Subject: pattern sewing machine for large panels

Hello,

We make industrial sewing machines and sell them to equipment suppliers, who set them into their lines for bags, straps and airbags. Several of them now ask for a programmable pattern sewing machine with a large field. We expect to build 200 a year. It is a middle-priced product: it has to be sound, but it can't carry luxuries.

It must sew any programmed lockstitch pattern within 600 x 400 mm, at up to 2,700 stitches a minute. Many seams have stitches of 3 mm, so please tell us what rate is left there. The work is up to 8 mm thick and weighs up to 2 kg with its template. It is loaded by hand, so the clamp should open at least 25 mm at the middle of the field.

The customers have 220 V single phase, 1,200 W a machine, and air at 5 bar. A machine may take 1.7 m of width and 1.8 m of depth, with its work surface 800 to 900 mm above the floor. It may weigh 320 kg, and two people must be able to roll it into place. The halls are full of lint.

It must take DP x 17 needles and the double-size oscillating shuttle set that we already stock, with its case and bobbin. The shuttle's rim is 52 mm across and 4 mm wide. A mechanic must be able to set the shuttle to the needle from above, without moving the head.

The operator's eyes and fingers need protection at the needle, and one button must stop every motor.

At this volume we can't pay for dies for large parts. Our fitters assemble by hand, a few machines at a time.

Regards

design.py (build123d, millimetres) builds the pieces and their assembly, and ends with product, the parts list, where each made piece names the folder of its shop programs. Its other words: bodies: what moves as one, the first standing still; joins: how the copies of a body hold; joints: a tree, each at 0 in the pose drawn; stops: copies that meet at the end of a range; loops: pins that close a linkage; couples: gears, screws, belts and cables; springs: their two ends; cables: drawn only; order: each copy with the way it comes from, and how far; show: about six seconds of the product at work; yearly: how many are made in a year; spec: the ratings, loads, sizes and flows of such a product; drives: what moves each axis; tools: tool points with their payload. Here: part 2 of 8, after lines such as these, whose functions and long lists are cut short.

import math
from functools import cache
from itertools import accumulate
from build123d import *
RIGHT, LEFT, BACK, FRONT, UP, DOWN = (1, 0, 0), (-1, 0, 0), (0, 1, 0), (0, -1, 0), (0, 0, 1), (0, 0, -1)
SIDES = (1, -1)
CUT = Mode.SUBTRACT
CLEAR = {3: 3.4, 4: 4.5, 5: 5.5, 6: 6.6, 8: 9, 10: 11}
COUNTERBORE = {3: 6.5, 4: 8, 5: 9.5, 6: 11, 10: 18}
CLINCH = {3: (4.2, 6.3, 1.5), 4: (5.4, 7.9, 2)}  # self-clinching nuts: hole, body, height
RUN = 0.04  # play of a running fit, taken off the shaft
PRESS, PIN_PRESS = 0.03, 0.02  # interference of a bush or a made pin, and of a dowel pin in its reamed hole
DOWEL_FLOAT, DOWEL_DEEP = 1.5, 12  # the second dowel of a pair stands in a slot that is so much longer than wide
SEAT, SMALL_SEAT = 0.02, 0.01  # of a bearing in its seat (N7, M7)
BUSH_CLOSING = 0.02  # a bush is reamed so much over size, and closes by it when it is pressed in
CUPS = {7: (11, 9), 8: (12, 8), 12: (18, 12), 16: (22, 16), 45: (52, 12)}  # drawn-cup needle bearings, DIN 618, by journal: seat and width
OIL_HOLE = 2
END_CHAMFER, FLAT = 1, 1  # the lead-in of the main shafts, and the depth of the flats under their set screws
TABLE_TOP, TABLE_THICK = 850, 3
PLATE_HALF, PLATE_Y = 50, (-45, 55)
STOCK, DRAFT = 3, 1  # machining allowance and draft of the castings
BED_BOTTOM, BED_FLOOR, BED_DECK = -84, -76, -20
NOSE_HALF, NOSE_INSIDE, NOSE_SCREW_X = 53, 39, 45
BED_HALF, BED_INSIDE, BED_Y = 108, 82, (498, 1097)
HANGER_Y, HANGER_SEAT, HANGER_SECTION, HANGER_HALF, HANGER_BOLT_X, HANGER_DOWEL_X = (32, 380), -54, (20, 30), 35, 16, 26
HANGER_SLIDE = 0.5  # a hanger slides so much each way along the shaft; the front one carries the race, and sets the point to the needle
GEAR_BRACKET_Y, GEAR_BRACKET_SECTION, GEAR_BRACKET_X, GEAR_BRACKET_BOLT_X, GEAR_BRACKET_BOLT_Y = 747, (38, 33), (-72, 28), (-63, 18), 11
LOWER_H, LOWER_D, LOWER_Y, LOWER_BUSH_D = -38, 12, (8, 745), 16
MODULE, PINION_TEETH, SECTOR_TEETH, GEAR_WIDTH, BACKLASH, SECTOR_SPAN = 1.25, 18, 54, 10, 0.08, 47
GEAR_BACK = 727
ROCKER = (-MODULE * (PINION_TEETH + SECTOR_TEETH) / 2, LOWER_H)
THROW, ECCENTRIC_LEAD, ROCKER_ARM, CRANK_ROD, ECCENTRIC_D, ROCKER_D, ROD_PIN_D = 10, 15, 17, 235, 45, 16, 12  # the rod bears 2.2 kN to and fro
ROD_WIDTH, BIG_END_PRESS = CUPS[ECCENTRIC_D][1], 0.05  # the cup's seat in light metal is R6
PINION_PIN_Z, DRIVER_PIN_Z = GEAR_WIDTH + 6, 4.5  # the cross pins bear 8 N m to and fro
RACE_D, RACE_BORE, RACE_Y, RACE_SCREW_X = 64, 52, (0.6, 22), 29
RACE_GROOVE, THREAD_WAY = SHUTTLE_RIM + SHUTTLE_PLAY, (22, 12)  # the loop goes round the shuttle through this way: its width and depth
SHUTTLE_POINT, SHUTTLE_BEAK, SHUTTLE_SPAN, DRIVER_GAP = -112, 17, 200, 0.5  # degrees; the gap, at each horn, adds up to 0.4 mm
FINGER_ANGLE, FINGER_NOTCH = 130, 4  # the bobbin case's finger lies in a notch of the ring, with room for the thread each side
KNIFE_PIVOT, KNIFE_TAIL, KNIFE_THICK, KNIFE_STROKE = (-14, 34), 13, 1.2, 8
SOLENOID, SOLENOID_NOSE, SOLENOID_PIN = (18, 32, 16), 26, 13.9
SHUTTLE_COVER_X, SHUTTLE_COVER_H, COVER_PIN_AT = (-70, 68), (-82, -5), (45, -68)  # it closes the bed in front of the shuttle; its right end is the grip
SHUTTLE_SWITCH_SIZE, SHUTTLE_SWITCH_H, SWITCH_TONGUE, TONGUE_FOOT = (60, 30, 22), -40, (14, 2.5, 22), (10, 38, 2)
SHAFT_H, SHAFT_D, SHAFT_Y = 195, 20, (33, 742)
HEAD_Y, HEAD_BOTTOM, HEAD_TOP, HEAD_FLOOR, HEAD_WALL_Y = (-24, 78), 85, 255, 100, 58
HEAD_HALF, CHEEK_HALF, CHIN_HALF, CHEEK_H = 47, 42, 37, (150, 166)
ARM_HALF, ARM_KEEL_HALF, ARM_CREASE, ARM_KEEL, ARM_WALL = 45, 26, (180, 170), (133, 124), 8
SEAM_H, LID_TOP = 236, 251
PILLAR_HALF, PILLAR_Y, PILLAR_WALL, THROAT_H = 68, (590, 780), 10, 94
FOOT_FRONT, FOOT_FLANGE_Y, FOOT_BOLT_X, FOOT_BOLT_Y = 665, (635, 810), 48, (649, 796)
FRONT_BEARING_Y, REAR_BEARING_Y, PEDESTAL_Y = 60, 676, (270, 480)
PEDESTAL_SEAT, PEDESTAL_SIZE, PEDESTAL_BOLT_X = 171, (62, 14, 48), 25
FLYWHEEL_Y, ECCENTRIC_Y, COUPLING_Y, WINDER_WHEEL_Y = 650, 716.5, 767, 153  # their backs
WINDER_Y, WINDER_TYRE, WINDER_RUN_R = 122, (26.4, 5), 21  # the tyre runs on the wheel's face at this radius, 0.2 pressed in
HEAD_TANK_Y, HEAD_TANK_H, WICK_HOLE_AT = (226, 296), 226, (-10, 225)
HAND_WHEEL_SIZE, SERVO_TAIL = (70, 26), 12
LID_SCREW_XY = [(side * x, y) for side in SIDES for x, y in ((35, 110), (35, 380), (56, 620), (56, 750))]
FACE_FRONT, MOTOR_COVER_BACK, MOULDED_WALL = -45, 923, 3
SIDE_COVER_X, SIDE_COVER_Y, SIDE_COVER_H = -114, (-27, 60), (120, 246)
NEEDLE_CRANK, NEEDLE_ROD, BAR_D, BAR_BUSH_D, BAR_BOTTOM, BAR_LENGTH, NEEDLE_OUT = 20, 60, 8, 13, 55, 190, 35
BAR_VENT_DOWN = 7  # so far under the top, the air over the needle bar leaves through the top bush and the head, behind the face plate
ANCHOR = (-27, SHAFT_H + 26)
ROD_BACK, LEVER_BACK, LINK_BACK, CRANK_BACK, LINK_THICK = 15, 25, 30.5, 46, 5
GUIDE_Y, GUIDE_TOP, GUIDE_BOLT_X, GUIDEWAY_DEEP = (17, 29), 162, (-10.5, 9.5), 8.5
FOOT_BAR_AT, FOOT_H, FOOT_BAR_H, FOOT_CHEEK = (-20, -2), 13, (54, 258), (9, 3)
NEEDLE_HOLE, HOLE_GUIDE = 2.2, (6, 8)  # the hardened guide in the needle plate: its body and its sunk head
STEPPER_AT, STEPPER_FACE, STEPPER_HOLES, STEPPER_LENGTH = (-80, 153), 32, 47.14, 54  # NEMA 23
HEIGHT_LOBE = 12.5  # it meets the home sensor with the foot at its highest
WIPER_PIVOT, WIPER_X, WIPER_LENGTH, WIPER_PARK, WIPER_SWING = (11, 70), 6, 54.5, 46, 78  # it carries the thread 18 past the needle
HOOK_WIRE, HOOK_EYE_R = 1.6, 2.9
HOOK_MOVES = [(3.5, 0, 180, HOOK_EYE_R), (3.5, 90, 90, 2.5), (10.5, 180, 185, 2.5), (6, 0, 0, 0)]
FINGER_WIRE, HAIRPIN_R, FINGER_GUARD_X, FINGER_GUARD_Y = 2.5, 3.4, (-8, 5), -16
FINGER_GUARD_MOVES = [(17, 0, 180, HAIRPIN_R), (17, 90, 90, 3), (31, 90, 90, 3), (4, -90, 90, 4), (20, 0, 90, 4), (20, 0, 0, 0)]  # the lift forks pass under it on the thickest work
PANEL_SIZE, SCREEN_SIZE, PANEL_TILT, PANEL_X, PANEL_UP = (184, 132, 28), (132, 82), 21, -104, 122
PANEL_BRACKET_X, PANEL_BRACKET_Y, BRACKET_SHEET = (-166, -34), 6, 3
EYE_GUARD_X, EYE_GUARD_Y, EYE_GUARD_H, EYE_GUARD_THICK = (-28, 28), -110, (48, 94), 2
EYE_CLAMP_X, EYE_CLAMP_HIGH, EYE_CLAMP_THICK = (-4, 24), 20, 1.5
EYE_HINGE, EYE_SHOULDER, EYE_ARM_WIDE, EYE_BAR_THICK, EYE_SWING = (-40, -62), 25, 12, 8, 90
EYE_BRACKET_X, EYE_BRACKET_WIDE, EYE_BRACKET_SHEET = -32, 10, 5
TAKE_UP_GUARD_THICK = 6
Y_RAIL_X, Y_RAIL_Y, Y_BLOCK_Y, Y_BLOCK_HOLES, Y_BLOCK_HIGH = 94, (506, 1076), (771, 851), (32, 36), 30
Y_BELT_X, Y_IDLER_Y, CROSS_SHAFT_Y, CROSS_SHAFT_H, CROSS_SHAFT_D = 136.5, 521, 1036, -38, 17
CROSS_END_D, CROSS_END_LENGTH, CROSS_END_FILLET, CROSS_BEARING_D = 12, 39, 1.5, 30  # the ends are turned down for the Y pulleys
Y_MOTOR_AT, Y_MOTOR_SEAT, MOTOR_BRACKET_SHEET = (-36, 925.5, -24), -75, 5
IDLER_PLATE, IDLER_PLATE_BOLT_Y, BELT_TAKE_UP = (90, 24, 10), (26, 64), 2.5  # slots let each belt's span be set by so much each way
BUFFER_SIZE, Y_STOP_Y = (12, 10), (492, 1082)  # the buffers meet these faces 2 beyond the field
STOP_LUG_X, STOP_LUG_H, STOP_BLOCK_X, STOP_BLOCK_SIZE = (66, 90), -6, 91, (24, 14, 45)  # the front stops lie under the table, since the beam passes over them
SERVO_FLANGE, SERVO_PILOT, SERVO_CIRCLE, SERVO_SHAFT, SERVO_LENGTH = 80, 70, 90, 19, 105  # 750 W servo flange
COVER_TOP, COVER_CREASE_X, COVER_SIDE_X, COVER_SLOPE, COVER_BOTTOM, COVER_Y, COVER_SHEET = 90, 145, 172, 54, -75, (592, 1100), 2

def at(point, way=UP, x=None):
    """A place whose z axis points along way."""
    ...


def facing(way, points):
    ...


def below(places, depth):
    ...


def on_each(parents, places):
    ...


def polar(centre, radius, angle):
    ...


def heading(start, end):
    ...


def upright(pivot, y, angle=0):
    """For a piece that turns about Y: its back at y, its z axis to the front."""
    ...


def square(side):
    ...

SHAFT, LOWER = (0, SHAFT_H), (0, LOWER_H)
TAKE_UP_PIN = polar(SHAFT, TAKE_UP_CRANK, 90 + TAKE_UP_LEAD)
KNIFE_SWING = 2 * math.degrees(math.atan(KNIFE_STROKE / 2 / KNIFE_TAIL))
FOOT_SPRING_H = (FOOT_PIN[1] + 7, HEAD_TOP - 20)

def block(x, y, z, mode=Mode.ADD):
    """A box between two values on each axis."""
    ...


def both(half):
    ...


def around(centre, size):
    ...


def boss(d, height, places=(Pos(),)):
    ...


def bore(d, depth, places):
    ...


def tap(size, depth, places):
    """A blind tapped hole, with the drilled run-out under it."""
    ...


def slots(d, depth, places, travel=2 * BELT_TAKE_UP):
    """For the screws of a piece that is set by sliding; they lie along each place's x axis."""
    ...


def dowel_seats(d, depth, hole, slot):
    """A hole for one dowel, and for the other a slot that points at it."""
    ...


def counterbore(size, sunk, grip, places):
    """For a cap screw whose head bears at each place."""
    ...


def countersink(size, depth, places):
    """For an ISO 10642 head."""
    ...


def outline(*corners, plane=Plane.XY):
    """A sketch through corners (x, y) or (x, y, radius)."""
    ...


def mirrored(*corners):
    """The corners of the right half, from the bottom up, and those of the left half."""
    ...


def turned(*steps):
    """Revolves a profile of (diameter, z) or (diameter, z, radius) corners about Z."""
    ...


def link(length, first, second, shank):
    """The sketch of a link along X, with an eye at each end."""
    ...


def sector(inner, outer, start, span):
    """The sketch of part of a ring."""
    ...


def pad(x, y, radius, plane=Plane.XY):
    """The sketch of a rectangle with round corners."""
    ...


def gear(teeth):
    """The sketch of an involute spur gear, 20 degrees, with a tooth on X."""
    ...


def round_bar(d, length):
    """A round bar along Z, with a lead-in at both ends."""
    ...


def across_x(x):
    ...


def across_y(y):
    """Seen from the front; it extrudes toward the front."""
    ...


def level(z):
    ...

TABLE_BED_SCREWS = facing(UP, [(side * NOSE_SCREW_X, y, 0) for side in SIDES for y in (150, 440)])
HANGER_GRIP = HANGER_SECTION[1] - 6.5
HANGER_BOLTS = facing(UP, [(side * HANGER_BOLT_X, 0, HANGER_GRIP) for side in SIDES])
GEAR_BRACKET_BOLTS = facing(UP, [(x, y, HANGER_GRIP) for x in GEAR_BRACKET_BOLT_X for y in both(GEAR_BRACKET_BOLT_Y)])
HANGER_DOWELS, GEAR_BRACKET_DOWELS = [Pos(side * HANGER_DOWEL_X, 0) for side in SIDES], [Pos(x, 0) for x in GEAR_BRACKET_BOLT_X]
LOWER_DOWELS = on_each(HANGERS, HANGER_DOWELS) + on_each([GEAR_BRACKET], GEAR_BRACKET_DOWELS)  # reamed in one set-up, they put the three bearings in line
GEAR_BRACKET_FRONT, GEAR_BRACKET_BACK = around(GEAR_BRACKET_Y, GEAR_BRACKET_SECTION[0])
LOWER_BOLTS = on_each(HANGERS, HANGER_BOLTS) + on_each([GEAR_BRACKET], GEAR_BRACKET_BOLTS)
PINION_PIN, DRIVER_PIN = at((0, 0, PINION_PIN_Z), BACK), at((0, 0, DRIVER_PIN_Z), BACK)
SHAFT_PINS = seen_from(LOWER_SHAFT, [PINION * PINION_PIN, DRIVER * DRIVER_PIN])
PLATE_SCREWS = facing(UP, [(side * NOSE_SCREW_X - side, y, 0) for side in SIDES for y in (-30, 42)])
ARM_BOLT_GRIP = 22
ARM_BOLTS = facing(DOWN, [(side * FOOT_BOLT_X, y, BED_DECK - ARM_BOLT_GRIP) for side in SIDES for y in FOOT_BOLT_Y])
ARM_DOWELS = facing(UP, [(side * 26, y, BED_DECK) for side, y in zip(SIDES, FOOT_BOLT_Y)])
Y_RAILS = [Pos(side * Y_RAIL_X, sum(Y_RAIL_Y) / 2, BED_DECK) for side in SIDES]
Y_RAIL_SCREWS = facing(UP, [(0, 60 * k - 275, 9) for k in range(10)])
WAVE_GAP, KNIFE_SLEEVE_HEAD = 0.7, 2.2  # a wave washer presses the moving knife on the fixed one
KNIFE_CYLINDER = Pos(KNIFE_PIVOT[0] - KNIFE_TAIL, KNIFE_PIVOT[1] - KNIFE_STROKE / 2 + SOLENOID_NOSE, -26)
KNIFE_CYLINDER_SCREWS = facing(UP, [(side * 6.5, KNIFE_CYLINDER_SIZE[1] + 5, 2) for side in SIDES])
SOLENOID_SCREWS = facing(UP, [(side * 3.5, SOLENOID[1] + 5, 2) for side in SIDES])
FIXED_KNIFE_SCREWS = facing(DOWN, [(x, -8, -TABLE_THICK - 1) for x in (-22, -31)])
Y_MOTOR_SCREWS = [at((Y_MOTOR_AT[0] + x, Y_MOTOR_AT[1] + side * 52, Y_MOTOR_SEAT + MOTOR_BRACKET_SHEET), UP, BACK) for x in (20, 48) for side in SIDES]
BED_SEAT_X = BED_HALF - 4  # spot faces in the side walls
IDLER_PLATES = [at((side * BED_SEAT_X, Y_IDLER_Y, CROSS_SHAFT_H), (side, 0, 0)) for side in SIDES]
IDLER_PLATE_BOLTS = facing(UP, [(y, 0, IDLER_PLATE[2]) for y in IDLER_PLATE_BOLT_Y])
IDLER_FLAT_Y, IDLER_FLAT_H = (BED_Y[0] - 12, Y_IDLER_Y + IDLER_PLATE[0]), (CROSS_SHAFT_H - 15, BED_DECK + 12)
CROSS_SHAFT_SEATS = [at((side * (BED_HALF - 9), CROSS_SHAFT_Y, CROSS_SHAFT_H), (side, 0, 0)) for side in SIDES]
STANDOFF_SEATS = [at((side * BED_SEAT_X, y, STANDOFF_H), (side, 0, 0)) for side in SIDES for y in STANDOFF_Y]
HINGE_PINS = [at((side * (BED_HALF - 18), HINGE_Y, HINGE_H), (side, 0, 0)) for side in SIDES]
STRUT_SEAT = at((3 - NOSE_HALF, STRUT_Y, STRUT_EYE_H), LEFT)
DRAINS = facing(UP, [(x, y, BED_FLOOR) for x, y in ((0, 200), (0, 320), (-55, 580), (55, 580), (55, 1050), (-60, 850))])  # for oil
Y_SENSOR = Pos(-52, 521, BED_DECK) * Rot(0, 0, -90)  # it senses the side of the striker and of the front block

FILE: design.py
STOP_BLOCKS = [Pos(side * STOP_BLOCK_X, Y_STOP_Y[1] + STOP_BLOCK_SIZE[1] / 2, BED_DECK) for side in SIDES]
STOP_BLOCK_SCREWS = facing(UP, [(side * 6, 0, STOP_BLOCK_SIZE[2]) for side in SIDES])
STOP_LUGS = [[side * x for x in STOP_LUG_X] for side in SIDES]
BED_EARTH = Pos(-24, 506, BED_DECK) * Rot(0, 0, -90)
BELT_GUARD_SCREWS = facing(DOWN, [(side * Y_RAIL_X, y, BED_BOTTOM - COVER_SHEET) for side in SIDES for y in (930, 1060)])
KNIFE_SEAT_Y = (KNIFE_CYLINDER.position.Y, KNIFE_CYLINDER.position.Y + 44)
SHUTTLE_COVER_PINS = facing(FRONT, [(side * COVER_PIN_AT[0], PLATE_Y[0], COVER_PIN_AT[1]) for side in SIDES])
SHUTTLE_SWITCH = at((3 - NOSE_HALF, PLATE_Y[0] + 7, SHUTTLE_SWITCH_H), LEFT)
SHUTTLE_SWITCH_SCREWS = facing(UP, [(y, 0, SHUTTLE_SWITCH_SIZE[2]) for y in (30, 52)])
SWITCH_TONGUE_AT = at((3 - NOSE_HALF - SHUTTLE_SWITCH_SIZE[2] / 2, PLATE_Y[0], SHUTTLE_SWITCH_H), BACK)
SWITCH_TONGUE_HOLES = facing(UP, [(0, side * 14, TONGUE_FOOT[2]) for side in SIDES])
SWITCH_TONGUE_SCREWS = on_each([SWITCH_TONGUE_AT], SWITCH_TONGUE_HOLES)
BED_SEATS = [  # across x as cast and as milled, along y, height
    *[(both(NOSE_INSIDE + 4), both(HANGER_HALF + 1), around(y + 2, 20), HANGER_SEAT) for y in HANGER_Y],
    ((-NOSE_INSIDE - 6, -15), (-37.5, -15), KNIFE_SEAT_Y, KNIFE_CYLINDER.position.Z),
    ((-BED_INSIDE - 5, 27), (-74, 27), (GEAR_BRACKET_FRONT + 2, GEAR_BRACKET_BACK + 1), HANGER_SEAT),
    ((-30, 24), (-30, 24), around(Y_MOTOR_AT[1], 138), Y_MOTOR_SEAT),
]


@cache
def bed_casting():
    """The bed as cast: an open trough, narrow under the table and wide under the pillar and the Y rails."""
    nose_top, deck_top = STOCK - TABLE_THICK, STOCK + BED_DECK
    bays = [(BED_Y[0] + 30, FOOT_FLANGE_Y[0]), (FOOT_FRONT + 2, PILLAR_Y[1] - 2), (FOOT_FLANGE_Y[1] + 2, BED_Y[1] - 12)]
    with BuildPart() as bed:
        extrude(pad(both(BED_HALF), BED_Y, 10, level(BED_BOTTOM)), deck_top - BED_BOTTOM, taper=DRAFT)
        extrude(pad(both(NOSE_HALF), (PLATE_Y[0], BED_Y[0] + 6), 1, level(BED_BOTTOM)), nose_top - BED_BOTTOM, taper=DRAFT)
        for x in STOP_LUGS:
            extrude(pad(x, (Y_STOP_Y[0] - 18, BED_Y[0] + 5), 4, level(BED_BOTTOM)), STOP_LUG_H - BED_BOTTOM, taper=DRAFT)
        for half, bay, top in [(NOSE_INSIDE - 2, (PLATE_Y[0] - 30, BED_Y[0] - 10), nose_top), *[(BED_INSIDE - 1.5, bay, deck_top) for bay in bays]]:
            with BuildPart(mode=CUT) as pocket:
                extrude(pad(both(half), bay, 8, level(BED_FLOOR)), top - BED_FLOOR, taper=-1.5)
                fillet(pocket.faces().sort_by(Axis.Z)[0].edges(), 3)
        extrude(pad(both(10), (BED_Y[0] - 20, FOOT_FRONT + 12), 4, level(LOWER_H - 10)), nose_top - LOWER_H + 10, taper=-1.5, mode=CUT)  # for the lower shaft
        for x, _, y, seat in BED_SEATS:
            extrude(pad(x, y, 4, level(BED_FLOOR - 1)), seat + STOCK - BED_FLOOR + 1, taper=1.5)
        extrude(pad((-77, 10), around(CROSS_SHAFT_Y, 64), 6, level(BED_BOTTOM)), BED_FLOOR - BED_BOTTOM + 1, taper=-2, mode=CUT)  # for the big pulley and the Y motor's cable
    return bed.part


def make_bed():
    with BuildPart() as bed:
        add(bed_casting())
        block(both(BED_HALF), (PLATE_Y[0] - 1, BED_Y[1]), (-TABLE_THICK, 10), CUT)
        block(both(BED_HALF), BED_Y, (BED_DECK, 10), CUT)
        for x in STOP_LUGS:
            block(x, (Y_STOP_Y[0], BED_Y[0]), (BED_DECK, 0), CUT)
        for _, x, y, seat in BED_SEATS:
            block(x, y, (seat, seat + STOCK + 1), CUT)
        tap(6, 13, below(LOWER_BOLTS, HANGER_GRIP))
        bore(6 - SMALL_SEAT, 10, LOWER_DOWELS)  # a light press, which the iron bears
        tap(4, 9, below(TABLE_BED_SCREWS + PLATE_SCREWS, TABLE_THICK))
        counterbore(10, BED_DECK - ARM_BOLT_GRIP - BED_BOTTOM, ARM_BOLT_GRIP, ARM_BOLTS)
        bore(8 - PIN_PRESS, 13, ARM_DOWELS)
        tap(5, 13, below(on_each(Y_RAILS, Y_RAIL_SCREWS), 9))
        tap(3, 8, below(on_each([KNIFE_CYLINDER], KNIFE_CYLINDER_SCREWS), 2))
        tap(4, 10, [Y_SENSOR, BED_EARTH, *below(BELT_GUARD_SCREWS, COVER_SHEET)])
        tap(5, 12, below(on_each(STOP_BLOCKS, STOP_BLOCK_SCREWS), STOP_BLOCK_SIZE[2]))
        bore(7, BED_FLOOR - BED_BOTTOM, DRAINS)
        bore(12, BED_FLOOR - BED_BOTTOM, [Pos(0, GEAR_BACK - PINION_PIN_Z, BED_FLOOR)])  # for a drift, which backs the pinion while its pin is driven
        bore(6, Y_MOTOR_SEAT - BED_BOTTOM, below(Y_MOTOR_SCREWS, MOTOR_BRACKET_SHEET))
        for side in SIDES:
            extrude(pad(IDLER_FLAT_Y, IDLER_FLAT_H, 9, across_x(side * BED_SEAT_X)), 10, dir=(side, 0, 0), mode=CUT)
        tap(6, 15, below(on_each(IDLER_PLATES, IDLER_PLATE_BOLTS), IDLER_PLATE[2]))
        bore(CROSS_BEARING_D - SMALL_SEAT, 15, below(CROSS_SHAFT_SEATS, -15))  # bearing 6903
        bore(25, 21, CROSS_SHAFT_SEATS)
        bore(14, 10, below(STANDOFF_SEATS, -10))
        tap(5, 14, STANDOFF_SEATS)
        bore(10 - PIN_PRESS, 24, below(HINGE_PINS, -24))
        bore(16, 8, below([STRUT_SEAT], -8))
        bore(8, 15, [STRUT_SEAT])
        bore(12, 20, [at((-NOSE_HALF, 150, -45), LEFT)])  # for the knife cylinder's hose
        extrude(pad((PLATE_Y[0] - 5, PLATE_Y[0] + 71), around(SHUTTLE_SWITCH_H, 38), 6, across_x(3 - NOSE_HALF)), 10, dir=LEFT, mode=CUT)  # the shuttle switch's seat
        tap(4, 8.5, below(on_each([SHUTTLE_SWITCH], SHUTTLE_SWITCH_SCREWS), SHUTTLE_SWITCH_SIZE[2]))
        bore(5 - PIN_PRESS, 15, SHUTTLE_COVER_PINS)
    return bed.part


def make_hanger():
    thick, high = HANGER_SECTION
    with BuildPart() as hanger:
        block(both(HANGER_HALF), both(thick / 2), (0, high))
        bore(LOWER_BUSH_D, thick, [at((0, -thick / 2, LOWER_H - HANGER_SEAT), FRONT)])
        bore(2 * OIL_HOLE, HANGER_SEAT + high - LOWER_H, [Pos(0, 0, high)])  # a wick hangs in it, over the bush's oil hole
        bore(6 + 2 * HANGER_SLIDE, HANGER_GRIP, HANGER_BOLTS)
        bore(COUNTERBORE[6], high - HANGER_GRIP, below(HANGER_BOLTS, HANGER_GRIP - high))
        slots(6 + RUN, DOWEL_DEEP, on_each(HANGER_DOWELS, [at((0, 0, 0), DOWN, BACK)]), DOWEL_FLOAT)  # the dowels keep it in line as it slides
        tap(3, 8, facing(FRONT, [(side * RACE_SCREW_X, -thick / 2, LOWER_H - HANGER_SEAT) for side in SIDES]))
    return hanger.part


def make_gear_bracket():
    thick, high = GEAR_BRACKET_SECTION
    with BuildPart() as bracket:  # both seats are reamed in one set-up, at the gears' centres
        block(GEAR_BRACKET_X, both(thick / 2), (0, high))
        for x, journal in ((0, LOWER_D), (ROCKER[0], ROCKER_D)):
            bore(CUPS[journal][0] - PRESS, thick, [at((x, -thick / 2, LOWER_H - HANGER_SEAT), FRONT)])
        counterbore(6, high - HANGER_GRIP, HANGER_GRIP, GEAR_BRACKET_BOLTS)
        dowel_seats(6, DOWEL_DEEP, *on_each(GEAR_BRACKET_DOWELS, [at((0, 0, 0), DOWN)]))
    return bracket.part


def bush(inside, outside, length):
    """A bronze bush with a lead-in at both ends."""
    with BuildPart() as part:
        turned((inside, 0), (outside + PRESS - 1, 0), (outside + PRESS, 0.5), (outside + PRESS, length - 0.5), (outside + PRESS - 1, length), (inside, length))
    return part.part


def sleeve(screw, journal, length, head, thick):
    """A pivot: a headed sleeve that a screw draws tight. Its head lies under z = 0."""
    with BuildPart() as part:
        turned((CLEAR[screw], -thick), (head, -thick), (head, 0), (journal - RUN, 0), (journal - RUN, length - 0.3), (journal - RUN - 0.6, length), (CLEAR[screw], length))
    return part.part


def make_lower_bush():
    with BuildPart() as part:  # it is pressed in with its oil hole up
        add(bush(LOWER_D + RUN + BUSH_CLOSING, LOWER_BUSH_D, HANGER_SECTION[0] + 0.5))
        bore(OIL_HOLE, LOWER_BUSH_D / 2, [at((0, LOWER_BUSH_D / 2 + 1, HANGER_SECTION[0] / 2), BACK)])
    return part.part


def make_lower_shaft():
    with BuildPart() as shaft:
        round_bar(LOWER_D, LOWER_Y[1] - LOWER_Y[0])
        bore(4 - PIN_PRESS, 2 * LOWER_D, below(SHAFT_PINS, -LOWER_D))
    return shaft.part


def make_lower_collar():
    with BuildPart() as collar:
        turned((LOWER_D + 0.02, 0), (23, 0), (24, 0.5), (24, 9.5), (23, 10), (LOWER_D + 0.02, 10))
        bore(5, 8, [at((0, 12, 5), BACK)])
    return collar.part


def make_pinion():
    with BuildPart() as pinion:
        extrude(gear(PINION_TEETH), GEAR_WIDTH)
        boss(19, GEAR_WIDTH + 11)
        bore(LOWER_D + 0.02, GEAR_WIDTH + 11, [Pos(0, 0, GEAR_WIDTH + 11)])
        bore(4, 20, below([PINION_PIN], -10))
    return pinion.part


SECTOR_TIP, SECTOR_HUB = MODULE * (SECTOR_TEETH / 2 + 1), 13


def rock_shaft():
    """The shaft that is one with the sector: a thrust face, the journal, and a tail for the collar."""
    face, end = GEAR_BACK - GEAR_BRACKET_FRONT + 0.05, GEAR_BACK - GEAR_BRACKET_BACK
    turned((0, 0), (2 * SECTOR_HUB, 0), (2 * SECTOR_HUB, face), (ROCKER_D, face), (ROCKER_D, end + 1), (ROCKER_D - 2, end), (LOWER_D, end), (LOWER_D, end - 9.5), (LOWER_D - 1, end - 10), (0, end - 10))


def sector_blank():
    with BuildPart() as blank:
        with BuildSketch() as plate:
            add(sector(0, SECTOR_TIP, -SECTOR_SPAN, 2 * SECTOR_SPAN))
            Circle(SECTOR_HUB)
            fillet([v for v in plate.vertices() if abs(math.hypot(v.X, v.Y) - SECTOR_HUB) < 1e-6 and abs(v.Y) > 1], 5)
        extrude(amount=GEAR_WIDTH)
        rock_shaft()
        bore(ROD_PIN_D - PRESS, GEAR_WIDTH + 1, [Pos(ROCKER_ARM, 0, GEAR_WIDTH)])
    return blank.part


def make_sector():
    with BuildPart() as part:
        add(sector_blank())
        with BuildSketch():
            Circle(SECTOR_TIP + 1)
            add(gear(SECTOR_TEETH), mode=CUT)
        extrude(amount=GEAR_WIDTH, mode=CUT)
    return part.part


def make_rod_pin():
    reach = GEAR_BACK - ECCENTRIC_Y + ROD_WIDTH + 0.2
    with BuildPart() as pin:  # one diameter through the sector and the bearing, so that no step lies where it is bent
        turned((0, 0), (ROD_PIN_D - 1, 0), (ROD_PIN_D, 0.8), (ROD_PIN_D, reach), (ROD_PIN_D + 4, reach), (ROD_PIN_D + 4, reach + 2), (0, reach + 2))
    return pin.part


def make_crank_rod():
    big, small = CUPS[ECCENTRIC_D][0], CUPS[ROD_PIN_D][0]
    with BuildPart() as rod:
        extrude(link(CRANK_ROD, big + 12, small + 7, 12), ROD_WIDTH)
        bore(big - BIG_END_PRESS, ROD_WIDTH, [Pos(0, 0, ROD_WIDTH)])
        bore(small - PRESS, ROD_WIDTH, [Pos(CRANK_ROD, 0, ROD_WIDTH)])
    return rod.part


def make_race():
    depth, groove = RACE_Y[1] - RACE_Y[0], RACE_GROOVE
    with BuildPart() as race:
        turned((24, 0), (RACE_D, 0), (RACE_D, depth), (RACE_BORE + 0.06, depth), (RACE_BORE + 0.06, depth - groove), (46.5, depth - groove), (46.5, 2), (24, 2))
        bore(CLEAR[3], depth, [Pos(side * RACE_SCREW_X, 0, depth) for side in SIDES])
        block(both(THREAD_WAY[0] / 2), (15, RACE_D), (depth - THREAD_WAY[1], depth), CUT)
    return race.part


def make_race_ring():
    with BuildPart() as ring:
        with BuildSketch():
            Circle(RACE_D / 2 + 2)
            Circle(23.25, mode=CUT)
            with Locations((0, RACE_D / 2)):
                Rectangle(16, 24, mode=CUT)
            with Locations(Location(polar((0, 0), 23, FINGER_ANGLE), FINGER_ANGLE)):
                Rectangle(8, FINGER_NOTCH, mode=CUT)
            with Locations((0, RACE_D / 2 + 5)):
                Rectangle(RACE_D, 10, mode=CUT)
        extrude(amount=3)
        bore(CLEAR[3], 3, [Pos(side * RACE_SCREW_X, 0, 3) for side in SIDES])
    return ring.part


def make_driver():
    span = 360 - SHUTTLE_SPAN - 2 * DRIVER_GAP
    with BuildPart() as driver:
        boss(22, 11)
        with BuildSketch(level(8)) as web:
            Circle(11)
            add(sector(0, 22.5, -span / 2, span))
            fillet([v for v in web.vertices() if abs(math.hypot(v.X, v.Y) - 11) < 1e-6 and abs(v.Y) > 1], 4.5)
        extrude(amount=3)
        extrude(level(11) * sector(18.5, 22.5, -span / 2, span), 7)
        bore(LOWER_D + 0.02, 11, [Pos(0, 0, 11)])
        bore(4, 24, below([DRIVER_PIN], -12))
    return driver.part


def make_needle_plate():
    body, head = HOLE_GUIDE
    with BuildPart() as plate:
        extrude(pad(both(PLATE_HALF), PLATE_Y, 4), -TABLE_THICK)
        bore(body, TABLE_THICK, [Pos()])
        Cone(body / 2, head / 2, (head - body) / 2, align=(Align.CENTER, Align.CENTER, Align.MAX), mode=CUT)
        countersink(4, TABLE_THICK, PLATE_SCREWS)
        bore(3, TABLE_THICK, below(FIXED_KNIFE_SCREWS, 1) + [Pos(KNIFE_PIVOT)])
    return plate.part


def make_needle_hole_guide():
    body, head = HOLE_GUIDE[0] + PRESS, HOLE_GUIDE[1]
    with BuildPart() as guide:  # it is driven out from below when the needle has scored it
        turned((NEEDLE_HOLE, -TABLE_THICK), (body - 0.6, -TABLE_THICK), (body, 0.3 - TABLE_THICK), (body, (body - head) / 2), (head - 0.4, -0.2), (head - 0.4, 0), (NEEDLE_HOLE, 0))
    return guide.part


# The point of the moving knife parts the loop. Its blunt outer flank draws the needle's leg aside, which makes the tail for the next
# seam; the notch behind it gathers the work's leg and the bobbin thread, and shears them on the fixed edge.
KNIFE_POINT, KNIFE_EDGE, FIXED_KNIFE_EDGE, BEVEL = (18, -32), ((17, -23), (24, -25.5)), ((-6, -2.5), (-6, 4)), 30


def moving_knife_blank():
    throat = polar(KNIFE_EDGE[1], 1.5, heading(*KNIFE_EDGE) - 90)  # room for the threads, and for the grinding wheel
    with BuildPart() as knife:
        with BuildSketch():
            add(outline((-20, 1, 3), (-19, -9, 3), (-3, -7, 4), (17, -11, 4), *KNIFE_EDGE, throat, KNIFE_POINT, (33, -34, 3), (34, -7, 6), (3, 7, 6)))
            with Locations(polar((0, 0), KNIFE_TAIL + 0.3, 180 + KNIFE_SWING / 2)):
                SlotCenterToCenter(2, 3.2, rotation=KNIFE_SWING / 2, mode=CUT)
        extrude(amount=KNIFE_THICK)
        bore(6, KNIFE_THICK, [Pos(0, 0, KNIFE_THICK)])
    return knife.part


def make_moving_knife():
    edge, run = Location(KNIFE_EDGE[0], heading(*KNIFE_EDGE)), KNIFE_THICK / math.tan(math.radians(BEVEL))
    with BuildPart() as knife:
        add(moving_knife_blank())
        extrude(edge * outline((0, KNIFE_THICK), (run, 0), (0, 0), plane=across_x(-1)), math.dist(*KNIFE_EDGE) + 1, dir=Plane(edge).x_dir, mode=CUT)
    return knife.part


def fixed_knife_blank():
    x, y = KNIFE_PIVOT
    with BuildPart() as knife:
        extrude(outline((-37, -13, 3), (-18, -13, 3), (-12, FIXED_KNIFE_EDGE[0][1]), *FIXED_KNIFE_EDGE, (-12, 4), (x + 7, y + 7, 5), (x - 7, y + 7, 5), (-23, 4, 3), (-37, 4, 3)), 1)
        bore(CLEAR[3], 1, [Pos(place.position.X, place.position.Y, 1) for place in FIXED_KNIFE_SCREWS] + [Pos(x, y, 1)])
    return knife.part


def make_fixed_knife():
    (x, y), run = FIXED_KNIFE_EDGE[0], 1 / math.tan(math.radians(BEVEL))
    with BuildPart() as knife:
        add(fixed_knife_blank())
        extrude(outline((x, 0), (x - run, 1), (x, 1), plane=across_y(y - 1)), 10, dir=BACK, mode=CUT)
    return knife.part


def make_knife_sleeve():
    return sleeve(3, 6, KNIFE_THICK + WAVE_GAP + 0.02, 12, KNIFE_SLEEVE_HEAD)


def make_wiper_sleeve():
    return sleeve(3, 6, KNIFE_THICK + 0.2, 9, 1.2)


def make_shuttle_cover():
    thick = COVER_SHEET
    with BuildPart() as cover:  # it is pulled off to the front for the bobbin
        extrude(pad(SHUTTLE_COVER_X, SHUTTLE_COVER_H, 5, across_y(PLATE_Y[0])), thick)
        bore(CLEAR[5], thick, below(SHUTTLE_COVER_PINS, -thick))
        bore(CLINCH[4][0], thick, below(SWITCH_TONGUE_SCREWS, TONGUE_FOOT[2]))
    return cover.part


# ---------------------------------------------------------------- arm, upper shaft, needle, take-up and middle foot

HEAD_PROFILE = ((CHIN_HALF, HEAD_BOTTOM), (CHEEK_HALF, CHEEK_H[0]), (HEAD_HALF, CHEEK_H[1]))
PEDESTALS = [Pos(0, y, PEDESTAL_SEAT) for y in PEDESTAL_Y]
PEDESTAL_BOLTS = facing(UP, [(side * PEDESTAL_BOLT_X, 0, PEDESTAL_SIZE[2]) for side in SIDES])
LID_SCREWS = facing(UP, [(x, y, SEAM_H + 9) for x, y in LID_SCREW_XY])
SERVO_SCREWS = facing(DOWN, [(x, y, -8) for x, y in square(SERVO_CIRCLE / math.sqrt(2))])
MAIN_MOTOR = upright(SHAFT, PILLAR_Y[1])
MOTOR_COVER_SCREWS = facing(BACK, [(side * 52, MOTOR_COVER_BACK, h) for side in SIDES for h in (108, 222)])
COVER_SPACERS = below(MOTOR_COVER_SCREWS, MOTOR_COVER_BACK - PILLAR_Y[1])
COVER_SPACER = MOTOR_COVER_BACK - PILLAR_Y[1] - MOULDED_WALL
MOTOR_COVER_LEAD, SIDE_COVER_LEAD = at((-PILLAR_HALF, 830, 130), LEFT), at((-70, SIDE_COVER_Y[1], 196), BACK)  # holes for the cables
FACE_SCREWS = facing(FRONT, [(x, FACE_FRONT + 4, h) for x, h in ((-23, 242), (23, 242), (12, 95))])
FACE_PLUG = at((13, FACE_FRONT + 4, 114), FRONT)
SIDE_COVER_SCREWS = facing(LEFT, [(-HEAD_HALF - 5, y, h) for y, h in ((-11, 200), (47, 234))])
STOP_BUTTON = at((SIDE_COVER_X, 35, 207), LEFT)
STEPPER = at((STEPPER_AT[0], STEPPER_FACE, STEPPER_AT[1]), BACK)
STEPPER_SCREWS = facing(BACK, [(STEPPER_AT[0] + x, STEPPER_FACE + 3, STEPPER_AT[1] + h) for x, h in square(STEPPER_HOLES)])
STEPPER_BRACKET_SCREWS = facing(LEFT, [(-HEAD_HALF - 3, 8, h) for h in (200, 218)])
FOOT_SENSOR = at((STEPPER_AT[0], STEPPER_FACE + 3, STEPPER_AT[1] + HEIGHT_LOBE + 19.5), BACK, LEFT)
GUIDE_BOLTS = facing(DOWN, [(x, sum(GUIDE_Y) / 2, HEAD_BOTTOM + 5) for x in GUIDE_BOLT_X])
ANCHOR_SEAT = at((ANCHOR[0], HEAD_WALL_Y + 4, ANCHOR[1]), FRONT)
CRANK = upright(SHAFT, CRANK_BACK + 8)
CRANK_PIN_SCREW_Y, CRANK_PIN_FLAT = 39, 3.1
PIN_ON_CRANK = (TAKE_UP_PIN[0], TAKE_UP_PIN[1] - SHAFT_H)
CRANK_SET_SCREWS = [Rot(0, 0, angle) * at((0, SHAFT_D / 2 + 8 - flat, 15), BACK) for angle, flat in ((0, FLAT), (-70, 0))]
CRANK_PIN_SET_SCREW = at((PIN_ON_CRANK[0], PIN_ON_CRANK[1] + 9, CRANK_BACK + 8 - CRANK_PIN_SCREW_Y), BACK)
ECCENTRIC_OFF = polar((0, 0), THROW, 90 - ECCENTRIC_LEAD)
ECCENTRIC_SET_SCREWS = [Rot(0, 0, angle) * at((0, SHAFT_D / 2 + 8, ROD_WIDTH + 6), BACK) for angle in (-45, 0, 45)]  # on the round shaft; reached from above, under the lid
SHAFT_COLLAR, WINDER_WHEEL, FLYWHEEL, ECCENTRIC, COUPLING = (upright(SHAFT, y) for y in (FRONT_BEARING_Y + 31, WINDER_WHEEL_Y, FLYWHEEL_Y, ECCENTRIC_Y, COUPLING_Y))
HUB_SCREWS = [hub * at((0, SHAFT_D / 2 + 8 - FLAT, z), BACK) for hub, z in ((SHAFT_COLLAR, 6), (WINDER_WHEEL, 6), (FLYWHEEL, 22))]
COUPLING_TAPS = facing(BACK, [(0, SERVO_SHAFT / 2 + 10, 10), (0, SHAFT_D / 2 + 10, 40)])
COUPLING_SCREWS = below(on_each([COUPLING], COUPLING_TAPS), FLAT)
SHAFT_FLATS = [around(SHAFT_Y[1] - screw.position.Y, 9) for screw in (CRANK * CRANK_SET_SCREWS[0], *HUB_SCREWS, COUPLING_SCREWS[1])]
TAKE_UP_HUB, ROD_HUB = CUPS[7][1], CUPS[8][1]
HAND_WHEEL = at((0, MOTOR_COVER_BACK + 2, SHAFT_H), BACK, LEFT)
HAND_WHEEL_SCREW = at((0, SERVO_TAIL / 2 - FLAT + 8, 6), BACK)
TOP_PLUGS = [Pos(0, 0, HEAD_TOP), Pos(TAKE_UP_PIN[0], CRANK_PIN_SCREW_Y, HEAD_TOP)]
FOOT_SCREW = at((FOOT_BAR_AT[0], FOOT_BAR_AT[1] - 3 - FOOT_CHEEK[1], FOOT_BAR_H[0] + 5.5), FRONT)
WIPER_LEVER = HEAD_BOTTOM - SOLENOID[2] / 2 - WIPER_PIVOT[1]
WIPER_STROKE = 2 * WIPER_LEVER * math.tan(math.radians(WIPER_SWING / 2))
WIPER_SOLENOID = Pos(WIPER_X + SOLENOID_PIN + 0.1, WIPER_PIVOT[0] - WIPER_STROKE / 2 + SOLENOID_NOSE, HEAD_BOTTOM) * Rot(0, 180, 0)
WIPER_POST = Pos(WIPER_X - 6.05, WIPER_PIVOT[0], HEAD_BOTTOM)
WIPER_POST_SCREW = at((0, 11, -28), DOWN)
WIPER = at((WIPER_X, *WIPER_PIVOT), RIGHT) * Rot(0, 0, WIPER_PARK)
FINGER_GUARD_START = at((FINGER_GUARD_X[1] - FINGER_GUARD_MOVES[0][0], FINGER_GUARD_Y + HAIRPIN_R, HEAD_BOTTOM - FINGER_WIRE / 2), RIGHT, FRONT)
FINGER_GUARD_SCREWS = facing(DOWN, [(x, FINGER_GUARD_Y, HEAD_BOTTOM - FINGER_WIRE) for x in FINGER_GUARD_X])
EYE_BRACKET_SCREWS = facing(DOWN, [(EYE_BRACKET_X, y, HEAD_BOTTOM - EYE_BRACKET_SHEET) for y in (-17, 13)])
EYE_PIVOT = Pos(*EYE_HINGE, HEAD_BOTTOM)
EYE_STOP = EYE_PIVOT * Pos(-EYE_ARM_WIDE / 2 - 1.5, EYE_ARM_WIDE / 2 + 1.5)  # the arm's tail meets it when shut, and its flank when open
EYE_GUARD_SCREWS = facing(FRONT, [(sum(EYE_CLAMP_X) / 2 + x, EYE_GUARD_Y - EYE_GUARD_THICK - EYE_CLAMP_THICK, (HEAD_BOTTOM + EYE_GUARD_H[1]) / 2) for x in both(8)])
TAKE_UP_GUARD_SCREWS = facing(UP, [(20, y, HEAD_TOP + TAKE_UP_GUARD_THICK) for y in (14, 31)])
PANEL_BRACKET_SCREWS = facing(UP, [(-31, y, HEAD_TOP + BRACKET_SHEET) for y in (30, 63)])
PANEL_PLANE = Pos(PANEL_X, PANEL_BRACKET_Y, HEAD_TOP + 2 * BRACKET_SHEET) * Rot(-PANEL_TILT, 0, 0) * Pos(0, -2 * BRACKET_SHEET, 0) * Rot(90, 0, 0)
PANEL = PANEL_PLANE * Pos(0, PANEL_UP, 0)
PANEL_SCREWS = facing(DOWN, [(x, y, -BRACKET_SHEET) for x in (-37.5, 37.5) for y in (-45, 5)])
TENSIONER = at((CHEEK_HALF - 1, 4, 154), RIGHT)
PRE_TENSIONER = at((HEAD_HALF, 44, 222), RIGHT)
WINDER = Pos(0, WINDER_Y, LID_TOP)
WINDER_SCREWS = facing(UP, [(side * 19, 0, 3) for side in SIDES])
WINDER_DROP = SHAFT_H + WINDER_RUN_R - LID_TOP
HEAD_TANK_SCREWS = facing(UP, [(0, y, LID_TOP) for y in (HEAD_TANK_Y[0] + 8, HEAD_TANK_Y[1] - 8)])
HEAD_FILLER = Pos(0, HEAD_TANK_Y[0] + 24, LID_TOP)
WICK_HOLE = at((WICK_HOLE_AT[0], HEAD_WALL_Y, WICK_HOLE_AT[1]), FRONT)
WINDER_TENSIONERS = [at((HEAD_HALF, 66, 238), RIGHT), Pos(0, 498, LID_TOP)]
THREAD_PIN = Pos(0, 646, LID_TOP)
ARM_GUIDES = facing(RIGHT, [(ARM_HALF, y, 213) for y in (104, 470)])
HEAD_GUIDES = [at(point, RIGHT, FRONT) for point in ((CHIN_HALF + 2.5, 14, 125), (CHIN_HALF + 0.8, -8, 104))]
HOOK_START = at((HOOK_MOVES[0][0], HOOK_EYE_R, HOOK_WIRE / 2), LEFT, FRONT)
HEAD_TERMINAL = at((-ARM_HALF, *tuple(ARM_GUIDES[0].position)[1:]), LEFT)
GUIDE_PLATE_SCREWS = facing(RIGHT, [(ARM_HALF + 1.5, 256, 213), (HEAD_HALF + 1.5, -12, 180)])
CHIN_GUIDE_SCREW = at((24, -14, HEAD_BOTTOM - 1.5), DOWN, LEFT)  # it leads the thread to the needle bar
THREAD_SENSOR = at((CHIN_HALF, 30, 104), RIGHT)
SIDE_PLUG = at((CHEEK_HALF - 3, -14, 134), RIGHT)
OIL_GAUGE = at((PILLAR_HALF, 738, 122), RIGHT)
OIL_FILLER = Pos(38, OIL_GAUGE.position.Y, LID_TOP)
CABLE_HOLDER = at((-ARM_HALF, *tuple(ARM_GUIDES[1].position)[1:]), LEFT)

def drafted(half, *corners):
    """A side profile (y, h) that narrows from the parting, x = 0, toward both sides."""
    profile = outline(*corners, plane=Plane.YZ)
    with BuildPart() as body:
        extrude(profile, half, both=True, taper=DRAFT)
    return body.part


def arm_section(y, k, wall=0.0):
    top = SEAM_H + STOCK
    keel = ARM_KEEL[k] + wall
    return outline(*mirrored((0, keel - 1), (ARM_KEEL_HALF - 0.6 * wall, keel, 8), (ARM_HALF - wall, ARM_CREASE[k] + wall / 4), (ARM_HALF - wall, top + wall), (0, top + wall + 1)), plane=across_y(y))


@cache
def arm_outside():
    """The outside of the arm as cast, with its machining stock."""
    front, back, low, high = HEAD_Y[0] - STOCK, PILLAR_Y[1] + STOCK, HEAD_BOTTOM - STOCK, HEAD_TOP + STOCK
    top, sole = SEAM_H + STOCK + 1.5, BED_DECK - STOCK - 1
    with BuildPart() as head:
        add(drafted(HEAD_HALF + 1, (front, low), (HEAD_Y[1], low), (HEAD_Y[1], high), (front, high)))
        extrude(outline(*mirrored((CHIN_HALF, low - 1), *HEAD_PROFILE, (HEAD_HALF, high + 1, 12)), plane=across_y(HEAD_Y[1])), 120, dir=FRONT, mode=Mode.INTERSECT)
    with BuildPart() as pillar:
        add(drafted(PILLAR_HALF + 1, (FOOT_FLANGE_Y[0], sole), (FOOT_FLANGE_Y[1], sole), (FOOT_FLANGE_Y[1], 2), (PILLAR_Y[1] - 1, 2, 4), (PILLAR_Y[1] - 1, 80), (back + 1, 88), (back + 1, top),
                    (PILLAR_Y[0], top), (PILLAR_Y[0], THROAT_H, 5), (FOOT_FRONT, THROAT_H, 3), (FOOT_FRONT, 2, 4), (FOOT_FLANGE_Y[0], 2)))
        extrude(pad(both(PILLAR_HALF), (PILLAR_Y[0] - 1, 900), 16, level(sole - 1)), 300, mode=Mode.INTERSECT)
    with BuildPart() as arm:
        loft([arm_section(HEAD_Y[1] - 8, 0), arm_section(PILLAR_Y[0] + 10, 1)], ruled=True)
        add([head.part, pillar.part])
        add(drafted(ARM_KEEL_HALF - 4, (PILLAR_Y[0] - 40, ARM_KEEL[1] + 6), (PILLAR_Y[0] - 40, ARM_KEEL[1] + 2), (PILLAR_Y[0] + 3, ARM_KEEL[1] + 1, 28), (PILLAR_Y[0] + 3, THROAT_H + 2),
                    (PILLAR_Y[0] + 8, THROAT_H + 2), (PILLAR_Y[0] + 8, ARM_KEEL[1] + 6)))
    return arm.part


@cache
def head_room():
    """What the head's core leaves hollow, with the slot of the take-up and the window of the foot lever."""
    with BuildPart() as room:
        section = mirrored((CHIN_HALF - 6, HEAD_FLOOR - 3, 3), (CHEEK_HALF - 7, CHEEK_H[0]), (HEAD_HALF - 8, CHEEK_H[1]), (HEAD_HALF - 8, HEAD_TOP - 9, 5))
        extrude(outline(*section, plane=across_y(HEAD_WALL_Y)), HEAD_WALL_Y - HEAD_Y[0] + 10, dir=FRONT)
        block(both(HEAD_HALF), (HEAD_Y[0] - 10, 10), (FOOT_SPRING_H[1] + 1, HEAD_TOP), CUT)
        block((-24, 15), (HEAD_Y[0] - 10, GUIDE_Y[1] + 2), (HEAD_BOTTOM, HEAD_FLOOR + 2), CUT)
        extrude(pad((18, 30), (168, HEAD_TOP + 12), 3, across_x(28)), 25)
        extrude(pad((27, 53), (113, 168), 4, across_x(-28)), -25)
        bore(26, 12, [TENSIONER])
    return room.part


@cache
def arm_room():
    """What the long core leaves hollow: the trough under the lid, and the pillar down to the bed."""
    inside = both(PILLAR_HALF - PILLAR_WALL)
    top = SEAM_H + STOCK + ARM_WALL
    with BuildPart() as room:
        loft([arm_section(HEAD_Y[1], 0, ARM_WALL), arm_section(PILLAR_Y[0] + 14, 1, ARM_WALL)], ruled=True)
        extrude(pad(inside, (PILLAR_Y[0] + 11, FOOT_FRONT), 8, level(THROAT_H + PILLAR_WALL)), top - THROAT_H - PILLAR_WALL - 1)
        extrude(pad(inside, (REAR_BEARING_Y + 14, PILLAR_Y[1] - 12), 6, level(THROAT_H - 10)), top - THROAT_H + 9)
        extrude(pad(inside, (FOOT_FRONT + 12, PILLAR_Y[1] - 12), 6, level(BED_DECK - 10)), THROAT_H - BED_DECK + 10)
        for y in PEDESTAL_Y:
            block(both(ARM_HALF), around(y, 20), (100, PEDESTAL_SEAT + STOCK), CUT)
        bore(14, 40, [Pos(x, y, top + 2) for x, y in LID_SCREW_XY])
    return room.part


def make_arm():
    with BuildPart() as arm:
        add(arm_outside())
        add([head_room(), arm_room()], mode=CUT)
        wide = both(PILLAR_HALF + 1)
        block(wide, (HEAD_Y[1], 900), (SEAM_H, 300), CUT)
        block(wide, (-50, 100), (HEAD_TOP, 300), CUT)
        block(wide, (-50, 100), (0, HEAD_BOTTOM), CUT)
        block(wide, (600, 900), (-50, BED_DECK), CUT)
        block(wide, (-50, HEAD_Y[0]), (0, 300), CUT)
        block(wide, (PILLAR_Y[1], 900), (60, 300), CUT)
        block((-24, 15), (HEAD_Y[0], GUIDE_Y[1] + 2), (HEAD_FLOOR, HEAD_FLOOR + 3), CUT)
        for y in PEDESTAL_Y:
            block(both(PEDESTAL_SIZE[0] / 2 + 1), around(y, 22), (PEDESTAL_SEAT, PEDESTAL_SEAT + STOCK + 1), CUT)
        bore(42 - SEAT, 14, [upright(SHAFT, HEAD_WALL_Y)])  # bearing 6004
        bore(36, 21, [upright(SHAFT, HEAD_WALL_Y)])
        bore(47 - SEAT, 14, [at((0, REAR_BEARING_Y + 14, SHAFT_H), BACK)])  # bearing 6204
        bore(40, 26, [at((0, REAR_BEARING_Y + 14, SHAFT_H), BACK)])
        bore(SERVO_PILOT + 0.05, 13, [at((0, PILLAR_Y[1], SHAFT_H), BACK)])
        bore(5, 12, below(on_each([MAIN_MOTOR], SERVO_SCREWS), 8))
        bore(BAR_BUSH_D, 20, [Pos(0, 0, HEAD_TOP)])
        bore(2 * OIL_HOLE, -HEAD_Y[0], [at((0, HEAD_Y[0], HEAD_TOP - BAR_VENT_DOWN), FRONT)])
        bore(BAR_BUSH_D, 16, facing(DOWN, [(0, 0, HEAD_BOTTOM), (*FOOT_BAR_AT, HEAD_BOTTOM)]))
        bore(14, 20, [Pos(*FOOT_BAR_AT, HEAD_TOP)])
        bore(8, 10, TOP_PLUGS[1:])
        bore(12.1, 5, below([ANCHOR_SEAT], -5))
        tap(5, 10, [ANCHOR_SEAT])
        counterbore(4, 5, 11, GUIDE_BOLTS)
        tap(5, 11, below(on_each(PEDESTALS, PEDESTAL_BOLTS), PEDESTAL_SIZE[2]))
        tap(4, 10, below(LID_SCREWS, 9))
        bore(4, 13, COVER_SPACERS)
        tap(4, 9.5, below(FACE_SCREWS, HEAD_Y[0] - FACE_FRONT - 4))
        bore(4, 9, below(SIDE_COVER_SCREWS, 5) + below(STEPPER_BRACKET_SCREWS, 3) + below(GUIDE_PLATE_SCREWS, 1.5))
        tap(4, 10, below(PANEL_BRACKET_SCREWS, BRACKET_SHEET))
        bore(3, 10, below(TAKE_UP_GUARD_SCREWS, TAKE_UP_GUARD_THICK))
        tap(3, 7, below(on_each([WIPER_SOLENOID], SOLENOID_SCREWS), 2))
        tap(4, 9, below([WIPER_POST * WIPER_POST_SCREW], 28))
        bore(22, 8, below([TENSIONER, THREAD_SENSOR], -8))
        bore(16, 12, [TENSIONER])
        bore(6, 9, [THREAD_SENSOR])
        bore(14, 5, below(HEAD_GUIDES, -5))
        bore(4, 9, HEAD_GUIDES)
        bore(5, 9, [PRE_TENSIONER])
        tap(4, 8, below([CHIN_GUIDE_SCREW], 1.5) + below(FINGER_GUARD_SCREWS, FINGER_WIRE) + below(EYE_BRACKET_SCREWS, EYE_BRACKET_SHEET))
        bore(9, HEAD_Y[1] - HEAD_WALL_Y + 1, [WICK_HOLE])
        bore(5, 2 * ARM_HALF, ARM_GUIDES)
        tap(5, 9, WINDER_TENSIONERS[:1])
        bore(13, 5, below([SIDE_PLUG], -5))
        bore(8, 7, [SIDE_PLUG])
        bore(22.3, PILLAR_WALL, [OIL_GAUGE])
        bore(10, 23, below(ARM_BOLTS, ARM_BOLT_GRIP))
        dowel_seats(8, DOWEL_DEEP + 1, *facing(DOWN, [place.position for place in ARM_DOWELS]))
    return arm.part


LID_PLANS = [(ARM_HALF, (HEAD_Y[1] + 1, PILLAR_Y[0] + 30), 6), (PILLAR_HALF, (PILLAR_Y[0], PILLAR_Y[1] - 0.5), 15)]  # half width, length, corner
LID_RIM, LID_WALL = SEAM_H - 2, 5  # as cast


@cache
def lid_outside():
    with BuildPart() as lid:
        for half, y, corner in LID_PLANS:
            with BuildPart() as part:
                extrude(pad(both(half), y, corner + 5, level(LID_RIM)), LID_TOP - LID_RIM, taper=3)
                fillet(part.faces().sort_by(Axis.Z)[-1].edges(), 9)
    return lid.part


@cache
def lid_room():
    """What the core leaves hollow."""
    high = LID_TOP - LID_WALL - LID_RIM
    with BuildPart() as room:
        for half, (front, back), corner in LID_PLANS:
            with BuildPart() as part:
                extrude(pad(both(half - 6), (front + 6, back - 6), corner, level(LID_RIM)), high, taper=3)
                fillet(part.faces().sort_by(Axis.Z)[-1].edges(), 4)
        with Locations(*[(x, y, LID_RIM) for x, y in LID_SCREW_XY]):
            Cone(7, 8, high, align=(Align.CENTER, Align.CENTER, Align.MIN), mode=CUT)
        with Locations(*below([WINDER_TENSIONERS[1], THREAD_PIN], 10)):
            Cone(7, 8, 7, align=(Align.CENTER, Align.CENTER, Align.MIN), mode=CUT)
    return room.part


def make_lid():
    with BuildPart() as lid:
        add(lid_outside())
        add(lid_room(), mode=CUT)
        block(both(100), (0, 900), (SEAM_H - 5, SEAM_H), CUT)
        counterbore(4, 7, 9, LID_SCREWS)
        bore(5, 10, WINDER_TENSIONERS[1:])
        bore(WINDER_TYRE[0] + 1.6, LID_WALL, [WINDER])
        bore(3, LID_WALL, below(on_each([WINDER], WINDER_SCREWS), 3))
        bore(CLEAR[4], LID_WALL, HEAD_TANK_SCREWS)
        bore(6 - PRESS, 10, [THREAD_PIN])
        bore(8, LID_WALL, [OIL_FILLER, HEAD_FILLER])
    return lid.part


def make_pedestal():
    wide, thick, high = PEDESTAL_SIZE
    face = at((0, -thick / 2, SHAFT_H - PEDESTAL_SEAT), FRONT)
    with BuildPart() as pedestal:
        block(both(wide / 2), both(thick / 2), (0, high))
        bore(37 - SEAT, 10, [face])  # bearing 6904
        bore(32, thick, [face])
        bore(CLEAR[5], high, PEDESTAL_BOLTS)
    return pedestal.part


def make_upper_shaft():
    with BuildPart() as shaft:
        round_bar(SHAFT_D, SHAFT_Y[1] - SHAFT_Y[0])
        for flat in SHAFT_FLATS:  # all in one line; the eccentric has none, so that it can be turned to time the shuttle
            block(both(SHAFT_D / 2), (SHAFT_D / 2 - FLAT, SHAFT_D / 2), flat, CUT)
    return shaft.part


def make_shaft_collar():
    with BuildPart() as collar:
        turned((SHAFT_D + 0.02, 0), (33, 0), (34, 0.5), (34, 12), (26, 12), (26, 19), (SHAFT_D + 0.02, 19))
        bore(6, 9, [at((0, 17, 6), BACK)])
    return collar.part


def make_flywheel():
    with BuildPart() as wheel:
        turned((SHAFT_D + 0.02, 0), (70, 0), (72, 1), (72, 15), (70, 16), (36, 16), (36, 27), (34, 28), (SHAFT_D + 0.02, 28))
        bore(6, 10, [at((0, 18, 22), BACK)])
    return wheel.part


def make_winder_wheel():
    face = WINDER_WHEEL_Y - WINDER_Y - WINDER_TYRE[0] / 2 + 0.2
    with BuildPart() as wheel:
        turned((SHAFT_D + 0.02, 0), (33, 0), (34, 0.5), (34, 12), (2 * WINDER_RUN_R + 8, 12), (2 * WINDER_RUN_R + 8, face), (SHAFT_D + 0.02, face))
        bore(6, 9, [at((0, 17, 6), BACK)])
    return wheel.part


def make_hand_wheel():
    d, length = HAND_WHEEL_SIZE
    with BuildPart() as wheel:
        turned((SERVO_TAIL + 0.05, 0), (29, 0), (30, 0.5), (30, 11), (d - 4, 11), (d, 13), (d, length - 3), (d - 6, length), (SERVO_TAIL + 0.05, length))
        bore(5, 10, below([HAND_WHEEL_SCREW], -1 - FLAT))
    return wheel.part


def make_eccentric():
    journal, length = ROD_WIDTH + 0.5, ECCENTRIC_Y - REAR_BEARING_Y - 14
    with BuildPart() as eccentric:
        boss(ECCENTRIC_D, journal, [Pos(ECCENTRIC_OFF)])
        boss(ECCENTRIC_D + 6, 11, [Pos(*ECCENTRIC_OFF, journal)])
        boss(27, length - journal - 11, [Pos(0, 0, journal + 11)])
        bore(SHAFT_D + 0.02, length, [Pos(0, 0, length)])
        bore(6, 30, below(ECCENTRIC_SET_SCREWS, -20))
    return eccentric.part
